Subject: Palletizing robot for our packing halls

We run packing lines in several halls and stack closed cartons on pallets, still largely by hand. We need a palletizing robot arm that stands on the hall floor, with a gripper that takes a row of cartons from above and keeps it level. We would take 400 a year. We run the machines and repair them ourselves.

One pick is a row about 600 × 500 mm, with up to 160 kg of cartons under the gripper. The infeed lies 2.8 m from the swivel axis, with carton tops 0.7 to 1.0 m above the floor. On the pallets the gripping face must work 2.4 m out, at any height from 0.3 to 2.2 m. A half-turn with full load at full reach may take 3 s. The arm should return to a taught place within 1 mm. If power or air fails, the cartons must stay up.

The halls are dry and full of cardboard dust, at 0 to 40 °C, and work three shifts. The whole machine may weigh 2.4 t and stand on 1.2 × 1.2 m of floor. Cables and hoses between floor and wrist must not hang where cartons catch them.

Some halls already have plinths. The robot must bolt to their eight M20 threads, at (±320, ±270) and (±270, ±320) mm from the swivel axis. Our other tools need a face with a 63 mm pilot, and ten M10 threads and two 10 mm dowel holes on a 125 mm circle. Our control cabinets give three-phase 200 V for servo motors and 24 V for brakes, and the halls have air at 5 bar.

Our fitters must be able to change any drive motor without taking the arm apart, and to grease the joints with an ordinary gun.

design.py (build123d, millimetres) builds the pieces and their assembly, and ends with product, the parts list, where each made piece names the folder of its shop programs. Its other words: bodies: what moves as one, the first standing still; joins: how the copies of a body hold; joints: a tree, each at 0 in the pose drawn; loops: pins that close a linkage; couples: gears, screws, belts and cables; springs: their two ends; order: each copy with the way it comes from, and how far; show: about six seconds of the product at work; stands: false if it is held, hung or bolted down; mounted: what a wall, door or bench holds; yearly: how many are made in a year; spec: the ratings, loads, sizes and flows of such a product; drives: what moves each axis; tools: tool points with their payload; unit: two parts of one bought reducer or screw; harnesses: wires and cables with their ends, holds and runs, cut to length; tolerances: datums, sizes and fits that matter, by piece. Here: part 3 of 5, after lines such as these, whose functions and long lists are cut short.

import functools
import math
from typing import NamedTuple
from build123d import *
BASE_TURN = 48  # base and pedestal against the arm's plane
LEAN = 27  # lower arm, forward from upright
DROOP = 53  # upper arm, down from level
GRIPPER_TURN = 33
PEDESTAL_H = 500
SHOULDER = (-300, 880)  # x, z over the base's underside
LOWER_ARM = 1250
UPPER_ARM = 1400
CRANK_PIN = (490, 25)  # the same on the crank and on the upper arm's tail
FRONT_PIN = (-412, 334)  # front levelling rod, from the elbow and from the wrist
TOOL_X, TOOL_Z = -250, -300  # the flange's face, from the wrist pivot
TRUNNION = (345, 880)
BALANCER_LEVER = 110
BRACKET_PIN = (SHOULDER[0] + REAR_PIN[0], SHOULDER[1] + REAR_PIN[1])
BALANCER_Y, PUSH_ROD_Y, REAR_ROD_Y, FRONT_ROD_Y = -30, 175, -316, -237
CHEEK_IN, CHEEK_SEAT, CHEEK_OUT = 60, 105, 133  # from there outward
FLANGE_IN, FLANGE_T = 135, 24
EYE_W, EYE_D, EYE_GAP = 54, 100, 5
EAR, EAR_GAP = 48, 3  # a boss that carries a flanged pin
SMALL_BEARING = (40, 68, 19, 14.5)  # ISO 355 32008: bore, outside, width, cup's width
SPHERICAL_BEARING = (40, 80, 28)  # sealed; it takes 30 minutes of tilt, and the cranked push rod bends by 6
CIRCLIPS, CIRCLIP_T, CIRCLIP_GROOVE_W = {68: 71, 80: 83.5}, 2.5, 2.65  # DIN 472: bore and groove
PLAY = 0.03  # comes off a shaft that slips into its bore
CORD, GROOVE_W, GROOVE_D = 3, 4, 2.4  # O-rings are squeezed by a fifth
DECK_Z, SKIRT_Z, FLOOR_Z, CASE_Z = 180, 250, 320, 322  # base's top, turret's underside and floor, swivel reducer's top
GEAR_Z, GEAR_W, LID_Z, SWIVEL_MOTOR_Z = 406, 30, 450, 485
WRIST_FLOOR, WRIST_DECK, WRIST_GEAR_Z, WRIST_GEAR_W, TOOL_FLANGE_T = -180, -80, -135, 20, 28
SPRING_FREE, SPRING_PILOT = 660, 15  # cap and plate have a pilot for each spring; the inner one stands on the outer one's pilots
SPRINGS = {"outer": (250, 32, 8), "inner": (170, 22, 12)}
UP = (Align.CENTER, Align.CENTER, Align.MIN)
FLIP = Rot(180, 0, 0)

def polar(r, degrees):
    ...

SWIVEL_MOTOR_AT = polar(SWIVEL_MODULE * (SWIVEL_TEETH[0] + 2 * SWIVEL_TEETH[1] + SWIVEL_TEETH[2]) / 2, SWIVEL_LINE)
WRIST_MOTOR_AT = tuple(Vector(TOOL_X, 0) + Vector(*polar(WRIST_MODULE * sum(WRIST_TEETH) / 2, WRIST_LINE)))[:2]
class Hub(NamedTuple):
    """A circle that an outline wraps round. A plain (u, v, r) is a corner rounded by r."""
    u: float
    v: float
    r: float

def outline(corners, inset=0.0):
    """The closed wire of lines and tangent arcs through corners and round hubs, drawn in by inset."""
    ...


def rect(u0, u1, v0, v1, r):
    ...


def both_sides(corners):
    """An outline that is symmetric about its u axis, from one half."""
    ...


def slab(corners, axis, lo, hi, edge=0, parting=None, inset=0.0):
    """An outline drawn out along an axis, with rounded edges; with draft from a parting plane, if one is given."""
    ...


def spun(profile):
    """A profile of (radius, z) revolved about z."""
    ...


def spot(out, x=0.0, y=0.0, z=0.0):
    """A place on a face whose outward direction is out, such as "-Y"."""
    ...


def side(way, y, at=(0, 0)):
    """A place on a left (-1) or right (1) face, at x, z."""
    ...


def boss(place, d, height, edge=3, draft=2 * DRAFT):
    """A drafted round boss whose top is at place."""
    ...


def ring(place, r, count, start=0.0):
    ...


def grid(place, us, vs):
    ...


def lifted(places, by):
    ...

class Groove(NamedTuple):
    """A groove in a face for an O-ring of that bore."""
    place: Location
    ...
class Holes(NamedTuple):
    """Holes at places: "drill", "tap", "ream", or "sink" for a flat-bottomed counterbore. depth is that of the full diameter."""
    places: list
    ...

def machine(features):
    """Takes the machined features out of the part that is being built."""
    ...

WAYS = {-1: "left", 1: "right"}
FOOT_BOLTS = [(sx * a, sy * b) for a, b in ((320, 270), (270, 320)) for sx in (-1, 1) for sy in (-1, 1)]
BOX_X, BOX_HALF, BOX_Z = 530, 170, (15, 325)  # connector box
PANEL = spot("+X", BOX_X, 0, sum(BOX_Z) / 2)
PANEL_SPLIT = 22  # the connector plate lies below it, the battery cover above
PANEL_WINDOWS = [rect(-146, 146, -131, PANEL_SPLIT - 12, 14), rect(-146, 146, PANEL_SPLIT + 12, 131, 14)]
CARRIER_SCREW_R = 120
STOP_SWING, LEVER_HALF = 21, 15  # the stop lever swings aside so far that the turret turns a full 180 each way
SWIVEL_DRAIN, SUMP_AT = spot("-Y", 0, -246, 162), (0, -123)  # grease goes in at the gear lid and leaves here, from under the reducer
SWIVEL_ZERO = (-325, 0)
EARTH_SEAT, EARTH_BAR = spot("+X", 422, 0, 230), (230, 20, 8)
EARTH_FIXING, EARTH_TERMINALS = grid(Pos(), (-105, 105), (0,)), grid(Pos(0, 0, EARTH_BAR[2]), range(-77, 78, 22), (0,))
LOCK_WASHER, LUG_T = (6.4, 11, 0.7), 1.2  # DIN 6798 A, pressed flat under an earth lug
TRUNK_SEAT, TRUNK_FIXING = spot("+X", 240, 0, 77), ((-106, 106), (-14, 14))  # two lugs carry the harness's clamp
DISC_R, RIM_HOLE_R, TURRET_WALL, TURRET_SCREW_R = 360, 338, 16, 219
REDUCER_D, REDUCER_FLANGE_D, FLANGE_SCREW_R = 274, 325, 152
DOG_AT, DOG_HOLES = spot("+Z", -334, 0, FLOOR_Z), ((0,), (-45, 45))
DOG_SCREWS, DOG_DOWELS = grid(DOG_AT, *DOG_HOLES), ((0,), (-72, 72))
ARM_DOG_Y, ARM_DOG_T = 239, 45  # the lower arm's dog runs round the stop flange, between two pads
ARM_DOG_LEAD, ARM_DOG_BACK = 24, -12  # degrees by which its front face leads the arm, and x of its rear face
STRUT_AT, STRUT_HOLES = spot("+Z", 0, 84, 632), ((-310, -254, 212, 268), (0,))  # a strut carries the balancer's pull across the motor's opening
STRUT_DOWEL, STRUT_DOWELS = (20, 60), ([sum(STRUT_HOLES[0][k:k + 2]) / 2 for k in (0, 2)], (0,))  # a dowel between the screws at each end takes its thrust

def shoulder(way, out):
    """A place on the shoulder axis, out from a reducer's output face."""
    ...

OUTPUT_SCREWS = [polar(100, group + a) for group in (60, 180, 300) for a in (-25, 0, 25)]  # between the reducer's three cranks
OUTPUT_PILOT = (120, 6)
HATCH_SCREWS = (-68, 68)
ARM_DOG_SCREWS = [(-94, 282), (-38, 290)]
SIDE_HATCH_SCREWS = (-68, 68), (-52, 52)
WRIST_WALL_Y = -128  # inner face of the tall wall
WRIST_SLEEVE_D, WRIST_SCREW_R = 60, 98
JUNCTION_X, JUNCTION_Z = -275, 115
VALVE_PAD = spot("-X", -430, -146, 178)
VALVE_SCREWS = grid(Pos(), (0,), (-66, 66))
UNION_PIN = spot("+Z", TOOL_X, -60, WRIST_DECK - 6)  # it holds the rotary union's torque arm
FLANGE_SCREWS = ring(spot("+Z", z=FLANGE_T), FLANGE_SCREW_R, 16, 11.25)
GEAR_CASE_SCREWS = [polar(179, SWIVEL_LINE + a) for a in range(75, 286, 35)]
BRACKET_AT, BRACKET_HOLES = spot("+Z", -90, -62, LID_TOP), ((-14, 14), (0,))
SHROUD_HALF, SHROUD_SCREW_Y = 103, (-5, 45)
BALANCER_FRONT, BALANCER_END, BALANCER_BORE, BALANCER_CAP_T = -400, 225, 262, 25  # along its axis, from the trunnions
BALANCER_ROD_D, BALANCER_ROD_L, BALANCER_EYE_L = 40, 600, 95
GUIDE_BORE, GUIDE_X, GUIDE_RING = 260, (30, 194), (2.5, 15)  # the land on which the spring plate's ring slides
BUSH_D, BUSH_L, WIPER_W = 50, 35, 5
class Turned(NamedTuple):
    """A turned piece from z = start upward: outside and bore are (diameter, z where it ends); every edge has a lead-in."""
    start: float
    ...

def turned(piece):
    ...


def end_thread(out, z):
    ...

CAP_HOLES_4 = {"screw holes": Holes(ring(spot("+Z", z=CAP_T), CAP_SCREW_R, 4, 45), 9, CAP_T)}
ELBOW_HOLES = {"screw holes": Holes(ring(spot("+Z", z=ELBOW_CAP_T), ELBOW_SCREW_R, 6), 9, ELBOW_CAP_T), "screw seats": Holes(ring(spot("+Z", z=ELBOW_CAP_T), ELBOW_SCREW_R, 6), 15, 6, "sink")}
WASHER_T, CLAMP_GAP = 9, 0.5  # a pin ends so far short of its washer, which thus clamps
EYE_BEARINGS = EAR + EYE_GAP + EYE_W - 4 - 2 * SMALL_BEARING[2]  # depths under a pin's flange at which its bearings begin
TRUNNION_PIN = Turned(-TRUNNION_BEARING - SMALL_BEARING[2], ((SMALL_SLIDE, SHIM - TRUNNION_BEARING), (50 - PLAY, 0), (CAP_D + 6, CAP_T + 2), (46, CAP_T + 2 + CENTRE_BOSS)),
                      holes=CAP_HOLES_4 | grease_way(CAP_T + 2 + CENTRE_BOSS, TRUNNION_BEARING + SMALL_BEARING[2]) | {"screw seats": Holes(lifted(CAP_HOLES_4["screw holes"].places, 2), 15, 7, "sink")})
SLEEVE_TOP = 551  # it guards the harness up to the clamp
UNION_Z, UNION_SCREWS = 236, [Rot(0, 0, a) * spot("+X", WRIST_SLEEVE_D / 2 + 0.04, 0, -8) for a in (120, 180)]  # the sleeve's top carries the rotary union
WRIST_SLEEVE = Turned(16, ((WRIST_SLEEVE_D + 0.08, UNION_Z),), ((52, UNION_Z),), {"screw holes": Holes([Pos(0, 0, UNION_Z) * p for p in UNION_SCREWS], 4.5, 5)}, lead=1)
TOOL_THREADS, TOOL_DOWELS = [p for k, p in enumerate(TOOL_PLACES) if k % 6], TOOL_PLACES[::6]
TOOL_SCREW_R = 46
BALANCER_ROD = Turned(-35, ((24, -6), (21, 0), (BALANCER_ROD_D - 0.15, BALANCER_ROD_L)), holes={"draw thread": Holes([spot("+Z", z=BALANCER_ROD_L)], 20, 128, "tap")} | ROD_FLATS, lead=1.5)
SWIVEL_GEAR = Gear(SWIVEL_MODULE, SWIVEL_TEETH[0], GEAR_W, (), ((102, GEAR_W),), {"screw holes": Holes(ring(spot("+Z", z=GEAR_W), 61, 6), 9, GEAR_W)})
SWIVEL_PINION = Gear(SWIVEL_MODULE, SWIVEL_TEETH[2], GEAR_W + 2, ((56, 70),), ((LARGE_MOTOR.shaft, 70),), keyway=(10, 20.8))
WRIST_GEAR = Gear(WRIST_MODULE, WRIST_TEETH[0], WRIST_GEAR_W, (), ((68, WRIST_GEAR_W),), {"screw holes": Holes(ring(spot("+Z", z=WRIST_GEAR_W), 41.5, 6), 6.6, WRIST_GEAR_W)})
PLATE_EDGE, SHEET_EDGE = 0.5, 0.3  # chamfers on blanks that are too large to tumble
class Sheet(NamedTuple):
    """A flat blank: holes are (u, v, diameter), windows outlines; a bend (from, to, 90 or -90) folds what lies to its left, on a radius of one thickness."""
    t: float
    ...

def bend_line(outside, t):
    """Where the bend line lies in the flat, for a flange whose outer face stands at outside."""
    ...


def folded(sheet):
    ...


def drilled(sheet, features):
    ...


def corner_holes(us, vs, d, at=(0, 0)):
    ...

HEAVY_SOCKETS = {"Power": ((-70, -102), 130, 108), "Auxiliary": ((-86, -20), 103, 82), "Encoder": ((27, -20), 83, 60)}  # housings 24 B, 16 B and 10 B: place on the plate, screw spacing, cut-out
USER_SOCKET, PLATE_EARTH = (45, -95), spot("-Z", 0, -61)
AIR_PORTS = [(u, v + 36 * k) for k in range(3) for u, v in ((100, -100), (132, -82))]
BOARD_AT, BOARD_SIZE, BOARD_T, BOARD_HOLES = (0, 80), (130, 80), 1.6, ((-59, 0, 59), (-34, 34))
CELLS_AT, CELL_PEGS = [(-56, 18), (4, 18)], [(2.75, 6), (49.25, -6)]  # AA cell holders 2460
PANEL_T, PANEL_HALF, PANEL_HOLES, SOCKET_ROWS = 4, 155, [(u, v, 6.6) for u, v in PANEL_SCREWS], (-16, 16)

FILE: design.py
CONNECTOR_PLATE = Sheet(PANEL_T, rect(-BOX_HALF, BOX_HALF, -PANEL_HALF, PANEL_SPLIT - 0.5, 4), [*(h for h in PANEL_HOLES if h[1] < PANEL_SPLIT), (*USER_SOCKET, 25.3), *((u, v, 16.3) for u, v in AIR_PORTS)],
                        [rect(u - cut / 2, u + cut / 2, v - 17.5, v + 17.5, 3) for (u, v), _, cut in HEAVY_SOCKETS.values()], broken=PLATE_EDGE)
CONNECTOR_THREADS = {"socket threads": Holes([p for at, span, _ in HEAVY_SOCKETS.values() for p in grid(spot("+Z", *at, PANEL_T), (-span / 2, span / 2), SOCKET_ROWS)], 4, 6, "tap"),
                     "earth thread": Holes([PLATE_EARTH], 6, 6, "tap")}
BATTERY_COVER = Sheet(PANEL_T, rect(-BOX_HALF, BOX_HALF, PANEL_SPLIT + 0.5, PANEL_HALF, 4), [h for h in PANEL_HOLES if h[1] > PANEL_SPLIT], broken=PLATE_EDGE)
BATTERY_THREADS = {"standoff threads": Holes(grid(spot("+Z", *BOARD_AT, PANEL_T), *BOARD_HOLES), 3, 6, "tap")}
GASKET, GASKET_FITTED = Sheet(3, rect(-BOX_HALF, BOX_HALF, -PANEL_HALF, PANEL_HALF, 4), PANEL_HOLES, PANEL_WINDOWS), 2
ARM_COVER = Sheet(3, rect(-82, 82, -82, 82, 12), corner_holes(HATCH_SCREWS, HATCH_SCREWS, 6.6))
CASING_COVER = Sheet(3, rect(-80, 80, -64, 64, 14), corner_holes(*SIDE_HATCH_SCREWS, 6.6))
# The dog's flank meets the swung lever flat, on 30 x 20, with 21 kN at the drive's peak torque.
# The cabinet's safety circuit watches speed and range, and brakes the swivel ahead of the stop. The lever takes 2 kJ more by bending, and is then replaced.
SWIVEL_DOG = Sheet(25, both_sides([(20, 90, 8), (-18, 90, 8), (-24, 34.3, 12), (-92, 6.8, 3)]))
SWIVEL_DOG_HOLES = {"screw holes": Holes(grid(spot("+Z", z=SWIVEL_DOG.t), *DOG_HOLES), 17.5, SWIVEL_DOG.t), "dowel holes": Holes(grid(spot("+Z", z=SWIVEL_DOG.t), *DOG_DOWELS), 16, SWIVEL_DOG.t + 1, "ream"),
                    "zero hole": Holes([spot("+Z", SWIVEL_ZERO[0] - DOG_AT.position.X, 0, SWIVEL_DOG.t)], 12.5, SWIVEL_DOG.t), "pin hole": Holes([spot("-Z", -68)], 8, 10, "ream")}
STOP_LEVER = Sheet(25, [Hub(0, 0, 25), (-26, LEVER_HALF, 10), Hub(-112, 0, LEVER_HALF), (-26, -LEVER_HALF, 10)])
STOP_LEVER_HOLES = {"pivot hole": Holes([spot("+Z", z=STOP_LEVER.t)], 28, STOP_LEVER.t)}
ARM_DOG = Sheet(ARM_DOG_T, [(*polar(249, 90 + ARM_DOG_LEAD), 3), (-58, 247, 100), (ARM_DOG_BACK, 253, 4), (ARM_DOG_BACK, 316, 12), (*polar(334, 90 + ARM_DOG_LEAD), 16)])
ARM_DOG_HOLES = {"screw holes": Holes([spot("+Z", *p, ARM_DOG_T) for p in ARM_DOG_SCREWS], 17, ARM_DOG_T)}
STRUT, STRUT_ENDS = (50, 35), (STRUT_HOLES[0][0] - 16, STRUT_HOLES[0][-1] + 16)  # bright flat bar
TURRET_STRUT = {"screw holes": Holes(grid(spot("+Z", z=STRUT[1]), *STRUT_HOLES), 17.5, STRUT[1]), "dowel holes": Holes(grid(spot("+Z", z=STRUT[1]), *STRUT_DOWELS), STRUT_DOWEL[0], STRUT[1] + 1, "ream")}
TRUNK_D, CLAMP_T, CLAMP_H, CLAMP_SCREWS, JAW_WASHER = 40, 20, 27, (-29, 29), (6.4, 18, 1.6)  # a pair of jaws grips the harness on each side of the swivel
TURRET_CLAMP_AT, TURRET_TIES = Pos(0, 2, SLEEVE_TOP + 4), [(-138, -2, 632), (-272, -11, 700)]
CABLE_BRACKET = Sheet(8, [(-27, -14, 6), (27, -14, 6), (27, 102, 16), (132, 102, 6), (132, 127, 6), (50, 127, 20), (2, 191, 10), (-145, 191, 25), (-172, 218, 25), (-172, 264, 5), (-194, 264, 5), (-194, 206, 40),
                          (-153, 165, 40), (-27, 165, 4)], corner_holes(*BRACKET_HOLES, 9), bends=[((-27, bend_line(37, 8)), (27, bend_line(37, 8)), 90)])


def clamp_jaw(half):
    """A jaw with a rounded seat; two of them squeeze the harness by 1."""
    r = TRUNK_D / 2
    return Sheet(CLAMP_T, [(half, 0, 2), (half, -CLAMP_H, 4), (-half, -CLAMP_H, 4), (-half, 0, 2), (-r, 0, 2), (-r, 0.5 - r, r - 3), (r, 0.5 - r, r - 3), (r, 0, 2)])


BASE_JAW, TURRET_JAW = clamp_jaw(116), clamp_jaw(38)
JAW_HOLES = {"screw holes": Holes([spot("-Y", u, -CLAMP_H, CLAMP_T / 2) for u in CLAMP_SCREWS], 6.6, CLAMP_H)}

BASE_JAW_HOLES = JAW_HOLES | {"fixing holes": Holes(grid(spot("+Z", z=CLAMP_T), *TRUNK_FIXING)[::2], 6.6, CLAMP_T)}
CABLE_BRACKET_HOLES = {"clamp holes": Holes([BRACKET_AT.inverse() * TURRET_CLAMP_AT * p for p in lifted(JAW_HOLES["screw holes"].places, CABLE_BRACKET.t)], 6.6, CABLE_BRACKET.t)}
SHROUD_Z, SHROUD_H, SHROUD_DEPTH, FAN_V, FAN_HOLES = 462, 388, 136, 115, (-69, 69)


def shroud_blank(t=2):
    u, v, reach = bend_line(SHROUD_HALF + t, t), bend_line(SHROUD_H, t), bend_line(SHROUD_DEPTH, t)
    top = v - 5
    half = [(u + reach, 0, 12), (u + reach, top, 4), (u - 4, top, 2), (u - 4, v + reach, 4)]
    screws = [(w * (u + bend_line(SHROUD_HALF + 4 - d, t)), 474 - SHROUD_Z, 6.6) for w in WAYS for d in SHROUD_SCREW_Y]
    return Sheet(t, [*half, *((-a, b, r) for a, b, r in half[::-1])], [(0, FAN_V, 152), *corner_holes(FAN_HOLES, FAN_HOLES, 4.5, (0, FAN_V)), *screws], [rect(-34, 34, 215, 335, 10)],
                 [((4 - u, v), (u - 4, v), 90), ((u, top), (u, 0), 90), ((-u, 0), (-u, top), 90)], SHEET_EDGE)


JUNCTION_HALF, JUNCTION_H, JUNCTION_DEPTH = 66, 60, 72
JUNCTION_SOCKET, JUNCTION_PORTS = (38, 38), [(u, depth) for depth in (24, 52) for u in (-46, -20, 6)]  # across, and in from the box's face


def junction_blank(t=2):
    u, v = bend_line(JUNCTION_HALF, t), bend_line(JUNCTION_H, t)
    foot = u + 2 * bend_line(JUNCTION_DEPTH / 2, t)
    top, low = v - 5, -45
    half = [(foot + 22, low, 4), (foot + 22, 10, 4), (foot - 6, 10, 2), (foot - 6, top, 4), (u - 4, top, 2), (u - 4, v + 68, 4)]
    holes = [(JUNCTION_SOCKET[0], v + bend_line(JUNCTION_SOCKET[1], t), 25.3), *((a, v + bend_line(b, t), 16.3) for a, b in JUNCTION_PORTS), *((w * (foot + bend_line(79 - JUNCTION_HALF + t, t)), -15, 6.6) for w in WAYS)]
    return Sheet(t, [*half, *((-a, b, r) for a, b, r in half[::-1])], holes, (),
                 [((foot, 10), (foot, low), -90), ((-foot, low), (-foot, 10), -90), ((4 - u, v), (u - 4, v), 90), ((u, top), (u, low), 90), ((-u, low), (-u, top), 90)])


SHROUD, JUNCTION_BOX = shroud_blank(), junction_blank()


def make_connector_plate():
    return drilled(CONNECTOR_PLATE, CONNECTOR_THREADS)


def make_battery_cover():
    return drilled(BATTERY_COVER, BATTERY_THREADS)


def make_gasket():
    return folded(GASKET)


def make_arm_cover():
    return folded(ARM_COVER)


def make_casing_cover():
    return folded(CASING_COVER)


def make_swivel_dog():
    return drilled(SWIVEL_DOG, SWIVEL_DOG_HOLES)


def make_stop_lever():
    return drilled(STOP_LEVER, STOP_LEVER_HOLES)


def make_arm_dog():
    return drilled(ARM_DOG, ARM_DOG_HOLES)


def make_turret_strut():
    with BuildPart() as strut:
        with Locations((sum(STRUT_ENDS) / 2, 0)):
            Box(STRUT_ENDS[1] - STRUT_ENDS[0], *STRUT, align=UP)
        machine(TURRET_STRUT)
    return strut.part


def make_cable_bracket():
    return drilled(CABLE_BRACKET, CABLE_BRACKET_HOLES)


def make_base_jaw():
    return drilled(BASE_JAW, BASE_JAW_HOLES)


def make_turret_jaw():
    return drilled(TURRET_JAW, JAW_HOLES)


def make_motor_shroud():
    with BuildPart() as shroud:
        add(folded(SHROUD))
        openings = [wire for face in shroud.faces().filter_by(Axis.Z) for wire in face.inner_wires().sort_by(SortBy.LENGTH)[-2:]]  # for the fan and for the leads
        chamfer([edge for wire in openings for edge in wire.edges()], SHEET_EDGE)
    return shroud.part


def make_junction_box():
    return folded(JUNCTION_BOX)


def make_battery_board():
    with BuildPart() as board:
        Box(*BOARD_SIZE, BOARD_T, align=UP)
        with Locations(*grid(Pos(), *BOARD_HOLES)):
            Hole(1.6)
        with Locations(*CELLS_AT), Locations(*CELL_PEGS):
            Hole(1.3)
    return board.part


# ======================================================================== Pedestal
ANCHORS = (-455, 455)  # holes for eight M24 anchors, which belong to the floor
PEDESTAL_FOOT = Sheet(20, rect(-500, 500, -500, 500, 30), [*corner_holes(ANCHORS, (-250, 250), 26), *corner_holes((-250, 250), ANCHORS, 26), (0, 0, 360)], broken=PLATE_EDGE)
PEDESTAL_TOP = Sheet(30, rect(-395, 395, -395, 395, 30), [(0, 0, 360)], broken=PLATE_EDGE)
POST_H = PEDESTAL_H - PEDESTAL_FOOT.t - PEDESTAL_TOP.t
POST_D, POST_WALL = 508, 10
PEDESTAL_THREADS = {"bolt threads": Holes([spot("+Z", x, y, PEDESTAL_TOP.t) for x, y in FOOT_BOLTS], 20, 36, "tap")}
PEDESTAL_RIB = Sheet(15, [(POST_D / 2, 0, 10), (450, 0, 3), (388, POST_H, 3), (POST_D / 2, POST_H, 10)], broken=PLATE_EDGE)
LEG, LEG_WALL, LEG_LEAN, LEG_FOOT = 50, 4, 7, 557


def make_pedestal_foot():
    return folded(PEDESTAL_FOOT)


def make_pedestal_top():
    return drilled(PEDESTAL_TOP, PEDESTAL_THREADS)


def make_pedestal_rib():
    return folded(PEDESTAL_RIB)


def make_pedestal_post():
    return tube(POST_D - 2 * POST_WALL, POST_D, POST_H)


def make_pedestal_leg():
    """Square tube, mitred at both ends."""
    lean = math.radians(LEG_LEAN)
    with BuildPart() as leg:
        with BuildSketch(Plane.XY.offset(-20)):
            RectangleRounded(LEG, LEG, 2 * LEG_WALL)
            RectangleRounded(LEG - 2 * LEG_WALL, LEG - 2 * LEG_WALL, LEG_WALL, mode=Mode.SUBTRACT)
        extrude(amount=POST_H + 50)
        for z, keep in ((0, Keep.TOP), (POST_H / math.cos(lean), Keep.BOTTOM)):
            split(bisect_by=Plane((0, 0, z), z_dir=(math.sin(lean), 0, math.cos(lean))), keep=keep)
    return leg.part


# ======================================================================== Gripper
PLATE_T, BEAM, BEAM_X = 12, (40, 80, 3, 480), (-150, 150)  # beam: width, height, wall, length
CHAMBER, CHAMBER_Y = (116, 96, 550), (-180, -60, 60, 180)  # width, height, length
CHAMBER_WALLS = (5, 8)  # sides and floor, roof
DUCT, DUCT_WALL = (5, 36, 6, 14), 3.5  # only a duct like an upturned T is evacuated, 0.5 l: width of its stem, half width and height of its foot, width under the ports
NUT_BAR = (30, 16)  # under each beam's roof
CHAMBER_SCREWS, CHAMBER_RIB = (-30, 30), (16, 24)  # the screws end blind in two ribs under the roof
BEAM_SCREWS, BEAM_BOLTS = [y + v for y in CHAMBER_Y for v in CHAMBER_SCREWS], (-180, 180)
VACUUM_PORT_X = (-250, 250)
SUCTION_HOLES = [(x, y) for x in range(-240, 241, 60) for y in (-28, 28)]  # at 0.6 bar each of the 72 cells holds 109 N; the flow valve of an open one shuts by itself
EJECTOR_Y, EJECTOR_SCREWS = (-165, 165), (-35, 35)
SENSOR_AT = (90, 46)  # a sensor looks down through each chamber's hollow and pad; every other chamber is turned round, so each quarter of the gripper has one
DISTRIBUTOR, DISTRIBUTOR_X, DISTRIBUTOR_SCREWS = (30, 156, 28), 112, (-71, 71)  # under the plate
GROMMET_D = 56
PLATE_TONGUE = (6, 316)  # half width and reach of the tongues that the hoses are tied to
PLATE_END = [(175, 240, 12), (PLATE_TONGUE[0], 240, 10), (*PLATE_TONGUE, 4), (-PLATE_TONGUE[0], PLATE_TONGUE[1], 4), (-PLATE_TONGUE[0], 240, 10), (-175, 240, 12)]
GRIPPER_PLATE = Sheet(PLATE_T, [(w * u, w * v, r) for w in WAYS for u, v, r in PLATE_END], [(0, 0, GROMMET_D)], broken=PLATE_EDGE)
GRIPPER_HOLES = {
    "flange screw holes": Holes([spot("+Z", p.position.X, p.position.Y, PLATE_T) for p in TOOL_THREADS], 11, PLATE_T),
    "dowel holes": Holes([spot("+Z", p.position.X, p.position.Y, PLATE_T) for p in TOOL_DOWELS], 10, PLATE_T + 1, "ream"),
    "bolt holes": Holes(grid(spot("+Z", z=PLATE_T), BEAM_X, BEAM_BOLTS), 11, PLATE_T),
    "ejector threads": Holes(grid(spot("+Z", z=PLATE_T), EJECTOR_SCREWS, EJECTOR_Y), 4, PLATE_T + 2, "tap"),
    "distributor threads": Holes(grid(spot("-Z"), (DISTRIBUTOR_X,), DISTRIBUTOR_SCREWS), 4, PLATE_T + 2, "tap"),
}
BEAM_HOLES = {
    "bolt holes": Holes(grid(spot("+Z", z=BEAM[1] / 2), (0,), BEAM_BOLTS), 11, 4),
    "access holes": Holes(grid(spot("+Z", z=BEAM[1] / 2), (0,), BEAM_SCREWS), 15, 4),
    "screw holes": Holes(grid(spot("-Z", z=-BEAM[1] / 2), (0,), BEAM_SCREWS), 9, 4),
}
NUT_BAR_HOLES = {"threads": Holes(grid(spot("+Z"), (0,), BEAM_BOLTS), 10, NUT_BAR[1] + 3, "tap"), "access holes": Holes(grid(spot("+Z"), (0,), BEAM_SCREWS), 15, NUT_BAR[1])}
CHAMBER_HOLES = {
    "threads": Holes(grid(spot("+Z", z=CHAMBER[1]), BEAM_X, CHAMBER_SCREWS), 8, 15, "tap"),
    "vacuum ports": Holes(grid(spot("+Z", z=CHAMBER[1]), VACUUM_PORT_X, (0,)), 12, 12, "tap"),
    "suction holes": Holes([spot("-Z", x, y) for x, y in SUCTION_HOLES], 5, 6.6, "tap"),
    "sensor window": Holes([spot("-Z", *SENSOR_AT)], 10, CHAMBER_WALLS[0] + 2),
    "sensor thread": Holes([spot("+Z", *SENSOR_AT, CHAMBER[1])], 12, 12, "tap", fine=1),
}
CHAMBER_CAP = Sheet(5, rect(-CHAMBER[0] / 2, CHAMBER[0] / 2, 0, CHAMBER[1], 3))
FOAM_PAD = Sheet(12, rect(-280, 280, -59, 59, 5), [*((x, y, 48) for x, y in SUCTION_HOLES), (SENSOR_AT[0], -SENSOR_AT[1], 12)])


def make_gripper_plate():
    return drilled(GRIPPER_PLATE, GRIPPER_HOLES)


def make_gripper_beam():
    w, h, wall, length = BEAM
    with BuildPart() as beam:
        Box(w, length, h)
        Box(w - 2 * wall, length, h - 2 * wall, mode=Mode.SUBTRACT)
        chamfer(beam.faces().filter_by(Axis.Y).edges(), SHEET_EDGE)
        machine(BEAM_HOLES)
    return beam.part


def make_nut_bar():
    with BuildPart() as bar:
        Box(NUT_BAR[0], BEAM[3], NUT_BAR[1], align=(Align.CENTER, Align.CENTER, Align.MAX))
        machine(NUT_BAR_HOLES)
    return bar.part


def chamber_section():
    """The extrusion's outside, its duct."""
    wall, roof, rib = CHAMBER[0] / 2 - CHAMBER_WALLS[0], CHAMBER[1] - CHAMBER_WALLS[1], CHAMBER[1] - CHAMBER_RIB[1]
    near, far = (CHAMBER_SCREWS[1] + w * CHAMBER_RIB[0] / 2 for w in WAYS)
    stem, foot, floor, deck, head, neck, t = DUCT[0] / 2, DUCT[1], CHAMBER_WALLS[0], CHAMBER_WALLS[0] + DUCT[2], DUCT[3] / 2, roof - 13, DUCT_WALL
    duct = [(foot, floor, 2), (foot, deck, 2), (stem, deck, 2), (stem, neck, 2), (head, neck, 2), (head, roof, 2)]
    hollow = [(wall, floor, 4), (wall, roof, 4), (far, roof, 3), (far, rib, 3), (near, rib, 3), (near, roof, 3), (head + t, roof, 3), (head + t, neck - t, 2), (stem + t, neck - t, 2),
              (stem + t, deck + t, 3), (foot + t, deck + t, 3), (foot + t, floor, 3)]
    left_duct, left_hollow = ([(-u, v, r) for u, v, r in half[::-1]] for half in (duct, hollow))
    return CHAMBER_CAP.edge, duct + left_duct, hollow, left_hollow


CHAMBER_SECTION = chamber_section()


def make_vacuum_chamber():
    with BuildPart() as chamber:
        with BuildSketch(Plane.YZ):
            add(Face(outline(CHAMBER_SECTION[0]), [outline(void) for void in CHAMBER_SECTION[1:]]))
        extrude(amount=CHAMBER[2] / 2, both=True)
        machine(CHAMBER_HOLES)
    return chamber.part


def make_chamber_cap():
    return folded(CHAMBER_CAP)


def make_foam_pad():
    return folded(FOAM_PAD)


# ======================================================================== Springs
BALANCER_SPAN = math.dist(polar(BALANCER_LEVER, LEAN), (TRUNNION[0] - SHOULDER[0], TRUNNION[1] - SHOULDER[1]))  # eye to trunnions
SPRING_SEAT = BALANCER_FRONT + 5
SPRING_FITTED = BALANCER_EYE_L + BALANCER_ROD_L - BALANCER_SPAN - SPRING_SEAT


def tube(bore, outside, length):
    with BuildPart() as part:
        Cylinder(outside / 2, length, align=UP)
        Cylinder(bore / 2, length, align=UP, mode=Mode.SUBTRACT)
    return part.part


def make_outer_spring():
    outside, wire, _ = SPRINGS["outer"]
    return tube(outside - 2 * wire, outside, SPRING_FITTED)


def make_inner_spring():
    outside, wire, _ = SPRINGS["inner"]
    return tube(outside - 2 * wire, outside, SPRING_FITTED - 2 * SPRING_PILOT)


# ======================================================================== Bought parts
def revolved(profile, features={}):
    with BuildPart() as part:
        add(spun(profile))
        machine(features)
    return part.part


def make_screw(d, length):
    """ISO 4762."""
    head, key = {3: (5.5, 2.5), 4: (7, 3), 6: (10, 5), 8: (13, 6), 10: (16, 8), 12: (18, 10), 16: (24, 14), 20: (30, 17)}[d]
    with BuildPart() as screw:
        add(spun([(0, -length), (d / 2 - 0.5, -length), (d / 2, 0.5 - length), (d / 2, 0), (head / 2, 0), (head / 2, 0.9 * d), (head / 2 - 0.09 * d, d), (0, d)]))
        with BuildSketch(Plane.XY.offset(d)):
            RegularPolygon(key / 2, 6, major_radius=False)
        extrude(amount=-0.55 * d, mode=Mode.SUBTRACT)
    return screw.part


def socketed(profile, top, key, depth):
    with BuildPart() as part:
        add(spun(profile))
        with BuildSketch(Plane.XY.offset(top)):
            RegularPolygon(key / 2, 6, major_radius=False)
        extrude(amount=-depth, mode=Mode.SUBTRACT)
    return part.part


def make_end_screw():
    """ISO 10642 M10 x 25."""
    return socketed([(0, -25), (4, -25), (5, -24), (5, -6.2), (11.2, 0), (0, 0)], 0, 6, 4.4)


def make_grease_plug():
    return socketed([(0, -8), (5, -8), (5, 0), (7, 0), (7, 3), (0, 3)], 3, 5, 5)


def hexagon(flats, z0, z1):
    return Solid.extrude(Face(Wire.make_polygon([(*polar(flats / math.sqrt(3), a), z0) for a in range(0, 360, 60)])), (0, 0, z1 - z0))


def screw_in(thread, length, flats, height, bore, top=()):
    """A small fitting with a hexagon and a threaded stub; top is a profile above the hexagon."""
    with BuildPart() as fitting:
        add([hexagon(flats, 0, height), spun([(0, -length), (thread / 2, -length), (thread / 2, height), *top, (0, top[-1][1] if top else height)])])
        if bore:
            Hole(bore / 2)
    return fitting.part


def make_grease_nipple():
    """DIN 71412 A, M6."""
    return screw_in(6, 5, 7, 3, 0, [(2.4, 5), (3.25, 7), (3.25, 8), (2, 10)])


def make_relief_valve():
    return screw_in(6, 5, 8, 4, 0, [(2.5, 4), (2.5, 6)])


def make_draw_screw():
    """ISO 4017 M20 x 150."""
    return screw_in(20, 150, 30, 12.5, 0)


def make_carton_sensor():
    """A threaded barrel with its lock nut."""
    return screw_in(12, 40, 17, 4, 0, [(6, 14)])


def make_circlip(bore):
    r = CIRCLIPS[bore] / 2
    with BuildPart() as clip:
        with BuildSketch():
            Circle(r)
            with Locations((1.5, 0)):
                Circle(r - 5, mode=Mode.SUBTRACT)
            with Locations((r, 0)):
                Rectangle(20, 18, mode=Mode.SUBTRACT)
            with Locations(polar(r - 4.5, 17), polar(r - 4.5, -17)):
                Circle(3.8)
                Circle(1.5, mode=Mode.SUBTRACT)
        extrude(amount=CIRCLIP_T)
    return clip.part


def make_guide_ring():
    wall, width = GUIDE_RING
    with BuildPart() as band:
        add(tube(GUIDE_BORE - 2 * wall, GUIDE_BORE - 0.15, width))
        with Locations((0, GUIDE_BORE / 2)):
            Box(8, 20, width, align=UP, mode=Mode.SUBTRACT)
    return band.part


def make_grommet():
    r = GROMMET_D / 2
    return revolved([(r - 5, 0), (r - 2, -3), (r + 3, -3), (r + 3, 0), (r, 0), (r, PLATE_T), (r + 3, PLATE_T), (r + 3, PLATE_T + 3), (r - 2, PLATE_T + 3), (r - 5, PLATE_T)])


EARTH_BAR_THREADS = {"terminals": Holes(EARTH_TERMINALS, 6, EARTH_BAR[2], "tap")}


def make_earth_bar():
    with BuildPart() as bar:
        Box(*EARTH_BAR, align=UP)
        with Locations(*EARTH_FIXING):
            Hole(3.3)
        machine(EARTH_BAR_THREADS)
    return bar.part


def make_stop_pad(sizes):
    length, width, height = sizes
    with BuildPart() as pad:
        add(slab(rect(-length / 2, length / 2, -width / 2, width / 2, 4), "Z", 0, height))
        with Locations((0, 0, height)):
            CounterBoreHole(4.25, 7, height - 4)
    return pad.part


def make_nut(d, flats, height):
    with BuildPart() as nut:
        add(hexagon(flats, 0, height))
        Hole(d / 2)
    return nut.part


def make_lock_nut(d, flats, body, height):
    """ISO 10511."""
    with BuildPart() as nut:
        add([hexagon(flats, 0, body), spun([(0, body), (0.47 * flats, body), (0.47 * flats, height - 0.1 * d), (0.4 * flats, height), (0, height)])])
        Hole(d / 2)
    return nut.part


def make_dowel(d, length):
    return turned(Turned(0, ((d, length),)))


def make_diamond_pin(d, length, shank):
    """Its head bears on two lands only, and gives way along x, toward the round dowel of its pair"""
    r, head, land = d / 2, (d - 0.01) / 2, d / 7
    with BuildPart() as pin:
        add(make_dowel(d + 0.02, shank))  # p6, in a hole H7
        add(spun([(0, shank), (r - 0.5, shank), (r - 0.5, shank + 1), (head, shank + 1), (head, length - 1.5), (r - 0.5, length), (0, length)]))
        with BuildSketch(Plane.XY.offset(shank)):
            Circle(d)
            Polygon((0.7 * r, 0), (land, r), (-land, r), (-0.7 * r, 0), (-land, -r), (land, -r), align=None, mode=Mode.SUBTRACT)
        extrude(amount=length, mode=Mode.SUBTRACT)
    return pin.part


def make_standoff():
    with BuildPart() as post:
        add([hexagon(5.5, 0, 10), spun([(0, -4), (1.5, -4), (1.5, 0), (0, 0)])])
        with Locations((0, 0, 10)):
            Hole(1.5, 7)
    return post.part


def race(bearing, z):
    """The radius of a taper roller bearing's outer raceway at z from the cup's back."""
    return 0.415 * bearing[1] + 0.25 * z


def make_cup(bearing):
    _, outside, _, width = bearing
    return revolved([(race(bearing, 0), 0), (outside / 2 - 1, 0), (outside / 2, 1), (outside / 2, width), (race(bearing, width), width)])


def make_cone(bearing):
    bore, _, width, _ = bearing
    r = bore / 2
    return revolved([(r, 0), (r + 4, 0), (r + 4, 2), (race(bearing, 2) - 0.04, 2), (race(bearing, width - 4) - 0.04, width - 4), (r + 7, width - 3), (r + 7, width), (r + 1, width), (r, width - 1)])


def make_ring(bearing, outer):
    bore, outside, width = bearing
    pitch, gap = (bore + outside) / 4, 0.03 * outer
    back = outside / 2 if outer else bore / 2
    lead = back + (-0.8 if outer else 0.8)
    track = [(pitch - 1 + gap, 0), (pitch - 1 + gap, 3 - gap), (pitch + 2 + gap, 3 - gap), (pitch + 2 + gap, width - 3 + gap), (pitch - 1 + gap, width - 3 + gap), (pitch - 1 + gap, width)]
    return revolved([*track, (lead, width), (back, width - 0.8), (back, 0.8), (lead, 0)])


def make_spherical_ring(outer):
    bore, outside, width = SPHERICAL_BEARING
    with BuildPart() as race_ring:
        add(turned(Turned(-width / 2, ((outside, width / 2),), ((bore, width / 2),), lead=0.8)))
        Sphere(outside / 2 - 5 + 0.03 * outer, mode=Mode.SUBTRACT if outer else Mode.INTERSECT)
    return race_ring.part


def make_seal(bore, outside, width):
    """DIN 3760 A."""
    r, big = bore / 2, outside / 2
    return revolved([(r + 1, 0), (big, 0), (big, width), (big - 2, width), (big - 2, 2), (r + 3, 2), (r + 3, width - 1), (r, width - 1), (r, width - 3)])


def make_rod_wiper():
    r = BALANCER_ROD.outside[2][0] / 2
    return revolved([(r + 2, 0), (BUSH_D / 2, 0), (BUSH_D / 2, WIPER_W), (r + 2.5, WIPER_W), (r, WIPER_W + 2), (r, WIPER_W)])


def key_shape(motor, less=0.0):
    w, h, length = motor.key
    with BuildPart() as key:
        with BuildSketch(Plane.YZ.offset(motor.shaft / 2 - 0.6 * h)):
            with Locations((0, 4 + length / 2 - motor.shaft_l)):
                SlotOverall(length, w - less, rotation=90)
        extrude(amount=h)
    return key.part


def motor_sockets(motor):
    """The mouths of the power socket, on the brake, and of the encoder socket."""
    stator, brake, encoder = motor.ends
    return [spot("-Y", 0, -motor.square / 2 - 10, z) for z in ((stator + brake) / 2, (brake + encoder) / 2)]


def motor_frame(motor, z0, z1, flange=0.0):
    """The square frame, fluted at its corners for the flange screws."""
    half, c = motor.square / 2, motor.screw_r / math.sqrt(2) - motor.screw - 1
    flutes = [Rot(0, 0, a) * slab(rect(c, c + 80, c, c + 80, motor.screw), "Z", z0 + flange, z1 + 1) for a in range(0, 360, 90)]
    return slab(rect(-half, half, -half, half, half / 5), "Z", z0, z1) - flutes


def screw_heads(z, r, d, start):
    """Four heads on the cover of a bought unit."""
    return [boss(p, d, 0.6 * d, 0.8, 0) - p * hexagon(0.5 * d, -0.4 * d, 1) for p in ring(Pos(0, 0, z + 0.6 * d), r, 4, start)]


def make_stator(motor):
    """Flange, frame, windings and the rotor's two bearings."""
    half, end = motor.square / 2, motor.ends[0]
    screws = ring(Pos(), motor.screw_r, 4, 45)
    with BuildPart() as stator:
        add(motor_frame(motor, 0, end, 1.5 * motor.screw))
        add(spun([(0, -3), (motor.pilot / 2 - PLAY / 2, -3), (motor.pilot / 2 - PLAY / 2, 0), (0, 0)]))
        with Locations(*screws):
            Hole(motor.screw * 0.5625)
        r = motor.shaft / 2 + 4.03
        add(spun([(0, -4), (r, -4), (r, 22), (0.56 * half, 22), (0.56 * half, end - 18), (r, end - 18), (r, end), (0, end)]), mode=Mode.SUBTRACT)
    return stator.part


def make_rotor(motor):
    r, core, (end, brake, encoder) = motor.shaft / 2, 0.28 * motor.square - 1, motor.ends
    with BuildPart() as rotor:
        add(spun([(0, 0.2 - motor.shaft_l), (r - 1, 0.2 - motor.shaft_l), (r - 0.01, 1 - motor.shaft_l), (r - 0.01, -9), (r + 4, -9), (r + 4, 22.1), (core, 22.1), (core, end - 18.1), (r + 4, end - 18.1), (r + 4, end + 8),
                  (core, end + 8), (core, end + 16), (5, end + 16), (5, brake + 10), (20, brake + 10), (20, brake + 12), (0, brake + 12)]))
        add(key_shape(motor, 0.03), mode=Mode.SUBTRACT)
        machine(end_thread("-Z", 0.2 - motor.shaft_l))
    return rotor.part


def socket_shell(mouth, d, length):
    return mouth * spun([(0, -length), (d / 2, -length), (d / 2, 0), (0, 0)])


def make_brake(motor):
    r, disc, (z0, z1, _) = motor.square / 2 - 4, 0.28 * motor.square, motor.ends
    with BuildPart() as brake:
        add(spun([(disc, z0), (r, z0), (r, z1 - 8), (r - 8, z1), (6, z1), (6, z0 + 16.3), (disc, z0 + 16.3)]))
        add(motor_frame(motor, z0, z1 - 14) & spun([(r - 2, z0), (r + 2, z0), (r + 16, z0 + 3), (r + 16, z1 - 20), (r + 10, z1 - 14), (r - 2, z1 - 14)]))
        add(screw_heads(z1, r - 15, motor.screw - 1, 25))
        add(socket_shell(motor_sockets(motor)[0], motor.square // 4, 20))
    return brake.part


def make_encoder(motor):
    r, (_, z0, z1) = 0.3 * motor.square, motor.ends
    with BuildPart() as encoder:
        add(spun([(r - 4, z0), (r, z0), (r, z1 - 5), (r - 5, z1), (0, z1), (0, z0 + 14), (r - 4, z0 + 14)]))
        add(screw_heads(z1, r - 10, 6, 45))
        add(socket_shell(motor_sockets(motor)[1], 22, motor.square / 2 + 13 - r))
    return encoder.part


# Cycloidal reducers: case, carrier and input of each
SWIVEL_CASE_THREADS = {"turret": Holes(ring(spot("+Z", z=SKIRT_Z), TURRET_SCREW_R, 16, 11.25), 12, 25, "tap"), "gear case": Holes([spot("+Z", *p, CASE_Z) for p in GEAR_CASE_SCREWS], 10, 20, "tap")}
SWIVEL_INPUT_THREADS = {"gear": Holes(lifted(SWIVEL_GEAR.holes["screw holes"].places, GEAR_Z - GEAR_W), 8, 18, "tap")}
WRIST_CARRIER_THREADS = {"flange": Holes(ring(spot("-Z", z=TOOL_Z + TOOL_FLANGE_T), TOOL_SCREW_R, 12, 15), 8, 19, "tap")}
WRIST_INPUT_THREADS = {"gear": Holes(lifted(WRIST_GEAR.holes["screw holes"].places, WRIST_GEAR_Z - WRIST_GEAR_W), 6, 13, "tap")}
SWIVEL_CARRIER_SCREWS = ring(spot("+Z", z=318), CARRIER_SCREW_R, 12, 15)
SHOULDER_CARRIER_SCREWS = [spot("+Z", *p, 130) for p in OUTPUT_SCREWS]
GROOVES = {"base": Groove(spot("-Z", z=DECK_Z - 5), 265), "gear case": Groove(spot("+Z", z=CASE_Z), 315), "shoulder": Groove(spot("+Z", z=FLANGE_IN), 255),
           "wrist": Groove(spot("+Z", z=WRIST_FLOOR), 175), "tool": Groove(spot("-Z", z=TOOL_Z + TOOL_FLANGE_T + 3), 65)}
WRIST_CASE_SCREWS = ring(spot("-Z", z=-262), WRIST_SCREW_R, 12, 15)
WRIST_DRAIN = {"drain": Holes([spot("+X", 108, 0, -238)], 10, 28, "tap")}


def main_bearing(r, z0, z1, gap=0.0):
    """The outline on which a carrier runs in its case."""
    return [(r + gap, z0 - gap), (r + 6 + gap, z0 - gap), (r + 6 + gap, z1 + gap), (r + gap, z1 + gap)]


def make_swivel_case():
    return revolved([(145.05, DECK_Z + 4), *main_bearing(145, 200, 295, 0.05), (145.05, CASE_Z + 4), (149.92, CASE_Z + 4), (149.92, CASE_Z), (199, CASE_Z), (199.92, CASE_Z - 1), (199.92, SKIRT_Z), (235, SKIRT_Z), (235, 215), (210, 215), (210, DECK_Z + 4)],
                    SWIVEL_CASE_THREADS | {"groove": GROOVES["gear case"]})


def make_swivel_carrier():
    return revolved([(46, DECK_Z - 5), (144, DECK_Z - 5), (144.92, DECK_Z - 4), (144.92, DECK_Z + 2), (144.98, DECK_Z + 2), *main_bearing(144.98, 200, 295), (144.98, 318), (70.05, 318), *main_bearing(70, 220, 300, 0.05)[::-1], (70.05, 204), (46, 204)],
                    {"holes": Holes(SWIVEL_CARRIER_SCREWS, 17.5, 150), "seats": Holes(SWIVEL_CARRIER_SCREWS, 26, 26, "sink"), "groove": GROOVES["base"],
                     "grease way": Holes([spot("+Z", *SUMP_AT, 318)], 12, 150)})


def make_swivel_input():
    return revolved([(47, 205), (70, 205), *main_bearing(70, 220, 300), (70, GEAR_Z), (50.98, GEAR_Z), (50.98, GEAR_Z + 8), (47, GEAR_Z + 8)], SWIVEL_INPUT_THREADS)


def make_shoulder_case():
    r = REDUCER_D / 2 - 0.08
    return revolved([(120.03, 6), *main_bearing(120, 20, 100, 0.03), (120.03, FLANGE_IN), (REDUCER_FLANGE_D / 2, FLANGE_IN), (REDUCER_FLANGE_D / 2, CHEEK_SEAT), (r, CHEEK_SEAT), (r, 8), (r - 2, 6)],
                    {"holes": Holes(lifted(FLANGE_SCREWS, FLANGE_IN - FLANGE_T), 13.5, 30), "groove": GROOVES["shoulder"]})


def make_shoulder_carrier():
    r = OUTPUT_PILOT[0] / 2 - 0.02
    return revolved([(0, -5), (r - 1, -5), (r, -4), (r, 0), (119.99, 0), *main_bearing(119.99, 20, 100), (119.99, 130), (30.05, 130), *main_bearing(30, 25, 55, 0.05)[::-1], (30.05, 18), (0, 18)],
                    {"holes": Holes(SHOULDER_CARRIER_SCREWS, 17.5, 131), "seats": Holes(SHOULDER_CARRIER_SCREWS, 26, 19, "sink")})


def make_shoulder_input():
    with BuildPart() as gear:
        add(spun([(0, 20), (30, 20), *main_bearing(30, 25, 55), (30, 148), (18.5, 148), (17.5, 147), (17.5, 78), (0, 78)]))
        with Locations((0, 0, 78)):
            Box(SWIVEL_PINION.keyway[1], SWIVEL_PINION.keyway[0], 80, align=(Align.MIN, Align.CENTER, Align.MIN), mode=Mode.SUBTRACT)
    return gear.part


def make_o_ring(bore):
    with BuildPart() as seal:
        Torus((bore + CORD) / 2, CORD / 2)
    return seal.part


def make_wrist_case():
    return revolved([(75.05, -262), *main_bearing(75, -250, -190, 0.05), (75.05, WRIST_FLOOR + 8), (84.98, WRIST_FLOOR + 8), (84.98, WRIST_FLOOR), (108, WRIST_FLOOR), (108, -260), (106, -262)],
                    {"holes": Holes(WRIST_CASE_SCREWS, 9, 83), "groove": GROOVES["wrist"]} | WRIST_DRAIN)


def make_wrist_carrier():
    face = TOOL_Z + TOOL_FLANGE_T
    return revolved([(31, face + 3.1), (38, face + 3.1), (38, face), (75, face), *main_bearing(75, -250, -190), (75, -176), (48.05, -176), *main_bearing(48, -225, -190, 0.05)[::-1], (48.05, -238), (31, -238)],
                    WRIST_CARRIER_THREADS | {"groove": GROOVES["tool"]})


def make_wrist_input():
    return revolved([(31.5, -237), (48, -237), *main_bearing(48, -225, -190), (48, WRIST_GEAR_Z), (33.98, WRIST_GEAR_Z), (33.98, WRIST_GEAR_Z + 6), (31.5, WRIST_GEAR_Z + 6)], WRIST_INPUT_THREADS)


def make_fan_frame():
    with BuildPart() as frame:
        add(slab(rect(-80, 80, -80, 80, 12), "Z", 0, 38))
        Hole(76)
        with PolarLocations(52, 4, 45):
            Box(56, 6, 4, align=UP)
        add(spun([(0, 0), (30, 0), (30, 5), (4, 5), (4, 14), (20, 14), (20, 26), (0, 26)]))
        with Locations(*grid(Pos(), FAN_HOLES, FAN_HOLES)):
            Hole(2.15)
    return frame.part


def make_fan_rotor():
    with BuildPart() as rotor:
        add(spun([(4.04, 7), (32, 7), (32, 35), (0, 35), (0, 26.1), (20.5, 26.1), (20.5, 13.9), (4.04, 13.9)]))
        with Locations(*[Rot(0, 0, a) * Pos(49, 0, 21) * Rot(36, 0, 0) for a in range(0, 360, 72)]):
            Box(46, 42, 1.6)
    return rotor.part


def make_fan_guard():
    with BuildPart() as guard:
        with BuildSketch():
            for r in range(77, 17, -9):
                Circle(r)
                Circle(r - 1.6, mode=Mode.SUBTRACT)
            for a in (45, -45):
                Rectangle(194, 3, rotation=a)
            with Locations(*grid(Pos(), FAN_HOLES, FAN_HOLES)):
                Circle(5)
                Circle(2.25, mode=Mode.SUBTRACT)
        extrude(amount=2)
    return guard.part

def make_heavy_socket(name):
    """A bulkhead housing with its insert."""
    _, span, cut = HEAVY_SOCKETS[name]
    flange, body, insert = (rect(-u, u, -v, v, 4) for u, v in ((span / 2 + 5, 22), (span / 2 - 5, 21.5), (cut / 2 - 1, 17)))
    with BuildPart() as socket:
        add([slab(flange, "Z", 0, 4), slab(body, "Z", 4, 29), slab(insert, "Z", -14, 0)])
        add(slab(insert, "Z", 16, 30), mode=Mode.SUBTRACT)
        with Locations(*grid(Pos(), (-span / 2, span / 2), SOCKET_ROWS)):
            Hole(2.25)
    return socket.part


def make_bulkhead(thread, flats, bore):
    """A connector or a push-in union that goes through a panel, and is held by a nut behind it."""
    with BuildPart() as part:
        add([hexagon(flats, 0, 5), spun([(0, -18), (thread / 2, -18), (thread / 2, 18), (0, 18)])])
        if bore:
            Hole(bore / 2)
    return part.part


def make_vacuum_fitting():
    with BuildPart() as fitting:
        add([hexagon(19, 0, 7), spun([(0, -9), (6, -9), (6, 0), (9, 0), (9, 22), (0, 22)])])
        Hole(4)
    return fitting.part


VALVE_SUPPLY, VALVE_SOCKET, VALVE_INPUTS = spot("+X", 34, -50, 40), spot("+X", 34, -15, 40), spot("+X", 34, 15, 60)
VALVE_OUTLETS = [spot("+X", 34, v, z) for v in (60, 40) for z in (80, 40)]  # suction and blow-off for each ejector


def make_valve_terminal():
    """Five solenoid valves on a manifold, with their hand overrides on the left and all connections on the right."""
    with BuildPart() as valves:
        add([slab(rect(-22, 22, -78, 78, 4), "Z", 0, 6), slab(rect(-22, 22, -58, 58, 3), "Z", 6, 30), slab(rect(-22, 22, -75, 75, 3), "Z", 20, 105)])
        add([socket_shell(spot("-X", -27, v, 45), 12, 6) for v in range(-52, 53, 26)])
        add([socket_shell(p, 15, 13) for p in (VALVE_SUPPLY, VALVE_SOCKET, VALVE_INPUTS, *VALVE_OUTLETS)])
        machine({"holes": Holes(lifted(VALVE_SCREWS, 105), 6.6, 106), "seats": Holes(lifted(VALVE_SCREWS, 105), 12, 99, "sink")})
    return valves.part


# A rotary union with slip rings stands on the hollow wrist, so that no hose or lead is twisted
UNION_D, UNION_H = 64, 135
UNION_INLETS, UNION_SOCKET = [spot("-X", -42, 0, z) for z in range(45, 100, 18)], spot("-X", -42, 0, 120)
UNION_OUTLETS, UNION_PLUG = ring(spot("-Z", z=-24), 17, 4, 45), spot("-Z", z=-24)
UNION_THREADS = {"sleeve": Holes(lifted(UNION_SCREWS, -4), 4, 8, "tap")}


def make_union_stator():
    r, pin = UNION_D / 2, UNION_PIN.position.Y
    with BuildPart() as stator:
        add(spun([(20.05, 4.5), (r, 4.5), (r, UNION_H - 2), (r - 2, UNION_H), (0, UNION_H), (0, UNION_H - 4), (20.05, UNION_H - 4), *main_bearing(20, 12, 105, 0.05)[::-1]]))
        add([*(socket_shell(p, 12, 12) for p in (*UNION_INLETS, UNION_SOCKET)), slab(rect(-11, 11, pin - 12, 4 - r, 4), "Z", 6, 12)])
        with BuildSketch(), Locations((0, pin)):
            SlotOverall(12, 8.2, rotation=90)
        extrude(amount=12, mode=Mode.SUBTRACT)
    return stator.part


def make_union_rotor():
    r = WRIST_SLEEVE.bore[0][0] / 2 - 0.1
    with BuildPart() as rotor:
        add(spun([(0, -16), (r - 1, -16), (r, -15), (r, 0), (WRIST_SLEEVE_D / 2, 0), (WRIST_SLEEVE_D / 2, 4), (20, 4), *main_bearing(20, 12, 105), (20, UNION_H - 5), (0, UNION_H - 5)]))
        add([socket_shell(p, 12, 9) for p in (*UNION_OUTLETS, UNION_PLUG)])
        machine(UNION_THREADS)
    return rotor.part


DISTRIBUTOR_TRUNK, *DISTRIBUTOR_PORTS = (spot("+X", DISTRIBUTOR[0] / 2 + 8, y, 20) for y in (0, -57, -39, -21, 21, 39, 57))


def make_distributor():
    length, width, height = DISTRIBUTOR
    with BuildPart() as box:
        add(slab(rect(-length / 2, length / 2, -width / 2, width / 2, 4), "Z", 0, height))
        add([socket_shell(DISTRIBUTOR_TRUNK, 12, 9), *(socket_shell(p, 9, 9) for p in DISTRIBUTOR_PORTS)])
        with Locations(*grid(Pos(), (0,), DISTRIBUTOR_SCREWS)):
            Hole(2.25)
    return box.part


EJECTOR = (110, 56, 42)
EJECTOR_INLETS = [spot("+Y", x, EJECTOR[1] / 2 + 12, 20) for x in (-20, 0, 20)]
EJECTOR_PORTS = [spot(out, w * (EJECTOR[0] / 2 + 12), y, 26) for y in (14, -14) for out, w in (("+X", 1), ("-X", -1))]


def make_ejector():
    """Air, blow-off and the switch's lead come in at one side, and two vacuum ports leave at each end."""
    length, width, height = EJECTOR
    with BuildPart() as ejector:
        add(slab(rect(-length / 2, length / 2, -width / 2, width / 2, 5), "Z", 0, height))
        add([socket_shell(port, 19, 13) for port in EJECTOR_PORTS])
        add([*(socket_shell(inlet, 15, 13) for inlet in EJECTOR_INLETS), boss(spot("+Z", z=height + 55), 44, 56)])
        with Locations(*grid(Pos(), EJECTOR_SCREWS, (0,))):
            Hole(2.25)
    return ejector.part


def make_eye_bolt():
    """DIN 580 M20."""
    with BuildPart() as bolt:
        add(spun([(0, -30), (8.5, -30), (10, -28.5), (10, 0), (20, 0), (20, 6), (3, 14), (0, 14)]))
        with Locations(Location((0, 0, 37), (90, 0, 0))):
            Torus(28, 8)
    return bolt.part


# ======================================================================== Where the links stand
AT_PEDESTAL = Rot(0, 0, BASE_TURN)
AT_TURRET = Pos(0, 0, PEDESTAL_H)
AT_BASE = AT_TURRET * AT_PEDESTAL


def point(frame, x=0.0, y=0.0, z=0.0):
    return [round(v, 4) for v in (frame * Pos(x, y, z)).position]


def toward(frame, x=0.0, y=0.0, z=1.0):
    return [round(v, 6) for v in (frame * Pos(x, y, z)).position - frame.position]


def pivot(frame, at, turn=0.0):
    """A link's frame on a pivot at x, z of another; turn tips its top forward."""
    return Pos(*point(frame, at[0], 0, at[1])) * Rot(0, -turn, 0)


AT_LOWER, AT_CRANK = pivot(AT_TURRET, SHOULDER, LEAN), pivot(AT_TURRET, SHOULDER, DROOP)
AT_UPPER, AT_LINK = pivot(AT_LOWER, (0, LOWER_ARM), DROOP), pivot(AT_LOWER, (0, LOWER_ARM))
AT_WRIST = pivot(AT_UPPER, (-UPPER_ARM, 0))
AT_PUSH_ROD = pivot(AT_CRANK, CRANK_PIN, LEAN) * Pos(0, PUSH_ROD_Y)
AT_REAR_ROD = pivot(AT_TURRET, BRACKET_PIN, LEAN) * Pos(0, REAR_ROD_Y)
AT_FRONT_ROD = pivot(AT_LINK, FRONT_PIN, DROOP + 90) * Pos(0, FRONT_ROD_Y)
BALANCER_TILT = math.degrees(math.asin(polar(BALANCER_LEVER, LEAN)[1] / BALANCER_SPAN))
AT_BALANCER = pivot(AT_TURRET, TRUNNION, -BALANCER_TILT) * Pos(0, BALANCER_Y)
AT_EYE = AT_BALANCER * Pos(-BALANCER_SPAN)
AT_TOOL_AXIS = AT_WRIST * Pos(TOOL_X)
AT_TOOL = AT_TOOL_AXIS * Pos(0, 0, TOOL_Z) * Rot(0, 0, GRIPPER_TURN)
AT_PANEL = AT_BASE * PANEL * Pos(0, 0, GASKET_FITTED)
AT_SWIVEL_MOTOR = AT_TURRET * Pos(*SWIVEL_MOTOR_AT, SWIVEL_MOTOR_Z) * Rot(0, 0, 180)
AT_SHOULDER_MOTOR = {w: AT_TURRET * shoulder(w, FLANGE_IN + FLANGE_T) * Rot(0, 0, 90 + 90 * w) for w in WAYS}
AT_WRIST_MOTOR = AT_WRIST * Pos(*WRIST_MOTOR_AT, WRIST_DECK) * Rot(0, 0, -90)
AT_SHROUD = AT_TURRET * side(-1, SWIVEL_MOTOR_AT[1] + SHROUD_HALF + 4, (SWIVEL_MOTOR_AT[0], SHROUD_Z))
AT_FAN = AT_SHROUD * Pos(0, FAN_V) * FLIP
AT_JUNCTION = AT_WRIST * side(-1, WRIST_WALL_Y + JUNCTION_DEPTH, (JUNCTION_X, JUNCTION_Z))
AT_VALVES = AT_WRIST * VALVE_PAD
JUNCTION_MOUTHS = [AT_JUNCTION * spot("+Y", u, JUNCTION_H, depth) for u, depth in (JUNCTION_SOCKET, *JUNCTION_PORTS)]
PANEL_MOUTHS = [AT_PANEL * Pos(u, v, PANEL_T) for u, v in (USER_SOCKET, *AIR_PORTS)]
AT_CHAMBERS = [AT_TOOL * Pos(0, y, -PLATE_T - BEAM[1] - CHAMBER[1]) for y in CHAMBER_Y]
AT_EJECTORS = [AT_TOOL * Pos(0, y) * Rot(0, 0, 180 * (y < 0)) for y in EJECTOR_Y]
AT_DISTRIBUTOR = AT_TOOL * Pos(DISTRIBUTOR_X, 0, -PLATE_T) * Rot(0, 180, 0)
AT_UNION_STATOR, AT_UNION_ROTOR = AT_TOOL_AXIS * Pos(0, 0, TOOL_Z + UNION_Z), AT_TOOL * Pos(0, 0, UNION_Z)
AT_EARTH_BAR = AT_BASE * EARTH_SEAT * Pos(0, 0, LOCK_WASHER[2])
ABOVE, BELOW, LEFT, RIGHT = [0, 0, 1], [0, 0, -1], [0, -1, 0], [0, 1, 0]


# ======================================================================== Assembly, step by step
PLACES, BODIES, JOINS, STEPS = {}, {"base": []}, [], [[]]


def copy(piece, body, place):
    """Notes one copy of a piece, and gives its name."""
    PLACES.setdefault(piece, []).append(place)
    name = f"{piece}-{len(PLACES[piece])}"
    BODIES.setdefault(body, []).append(name)
    return name


def step(names, way=None, travel=0, path=None):
    STEPS[-1].append({"put": names, **({"path": path} if path else {"from": way, "travel": travel} if travel else {})})


def put(piece, body, places, travel=0, way=None, join=None, path=None):
    """One step: the copies come in along their own z, or from the way given."""
    places = places if isinstance(places, list) else [places]
    names = [copy(piece, body, place) for place in places]
    step(names, way or toward(places[0], z=math.copysign(1, travel)), abs(travel), path)
    JOINS.extend([name, *join] for name in names if join)
    return names[0]


def screws(size, body, frame, places, lift=0.0, travel=0):
    put(f"Screw {size}", body, [frame * p for p in lifted(places, lift)], travel or int(size.split("x")[1]) + 5)


def aside():
    """Begins a group that is built on the bench."""
    STEPS.append([])


def bring(group, way=None, travel=0, path=None):
    """Ends that group, and brings it in."""
    steps = STEPS.pop()
    STEPS[0].append({"group": group, "steps": steps})
    step([f"@{group}"], way, travel, path)


def bearing(kind, place, housing, outer_body, inner_body, way):
    """Presses a bearing into its housing, and gives the inner ring's name."""
    rings = [copy(f"{kind} outer ring", outer_body, place), copy(f"{kind} inner ring", inner_body, place)]
    step(rings, way, 70)
    JOINS.append([rings[0], housing, "press"])
    return rings[1]


def pin(piece, body, place, rings=(), travel=125, shim=None):
    """A flanged pin, pushed through its bearings and screwed to its boss. rings are pressed on it; shim is the bore and depth of a shim pack that it carries in."""
    if shim:
        aside()
        name = put(piece, body, place)
        put(f"Shim {shim[0]}", body, place * Pos(0, 0, -shim[1]), -travel)
        bring(f"{name.lower()} with its shim", toward(place), travel)
    else:
        name = put(piece, body, place, travel)
    JOINS.extend([r, name, "press"] for r in rings)
    if piece in ("Elbow pin", "Link shaft"):
        screws("M8x25", body, place, ELBOW_HOLES["screw seats"].places, -6)
    elif piece == "Trunnion pin":
        screws("M8x20", body, place, TRUNNION_PIN.holes["screw seats"].places, -7)
    else:
        screws("M8x25", body, place, CAP_HOLES_4["screw holes"].places)
    return name


def o_ring(body, frame, groove, travel=20):
    put(f"O-ring {groove.bore}", body, frame * groove.place * Pos(0, 0, -GROOVE_D / 2), travel)


def end_washer(body, place, piece="End washer"):
    put(piece, body, place, 30)
    put("End screw", body, place * Pos(0, 0, WASHER_T), 35)


def stop_pads(body, frame, seats, piece="Stop pad"):
    for seat in seats:
        put(piece, body, frame * seat, 20)
        screws("M8x16", body, frame, [seat], 4, 45)


def relief_valves(body, frame, features):
    for outlet in features["outlet threads"].places:
        put("Relief valve", body, frame * outlet, 15)


def earth_screws(places):
    put("Earth lock washer", "base", places, 10)
    put("Earth screw", "base", lifted(places, LOCK_WASHER[2] + LUG_T), 15)


def fill_eye(rod, body, place, pin_body):
    """The seal and both bearings of a levelling rod's eye; place is the seat of its pin's flange."""
    put("Seal 45", body, place * Pos(0, 0, -EAR - EYE_GAP - 2) * FLIP, 70, join=(rod, "press"))
    cups = place * Pos(0, 0, -EYE_BEARINGS) * FLIP, place * Pos(0, 0, -EYE_BEARINGS - 2 * SMALL_BEARING[2])
    return [bearing("Small taper", cup, rod, body, pin_body, toward(place, z=-1)) for cup in cups]
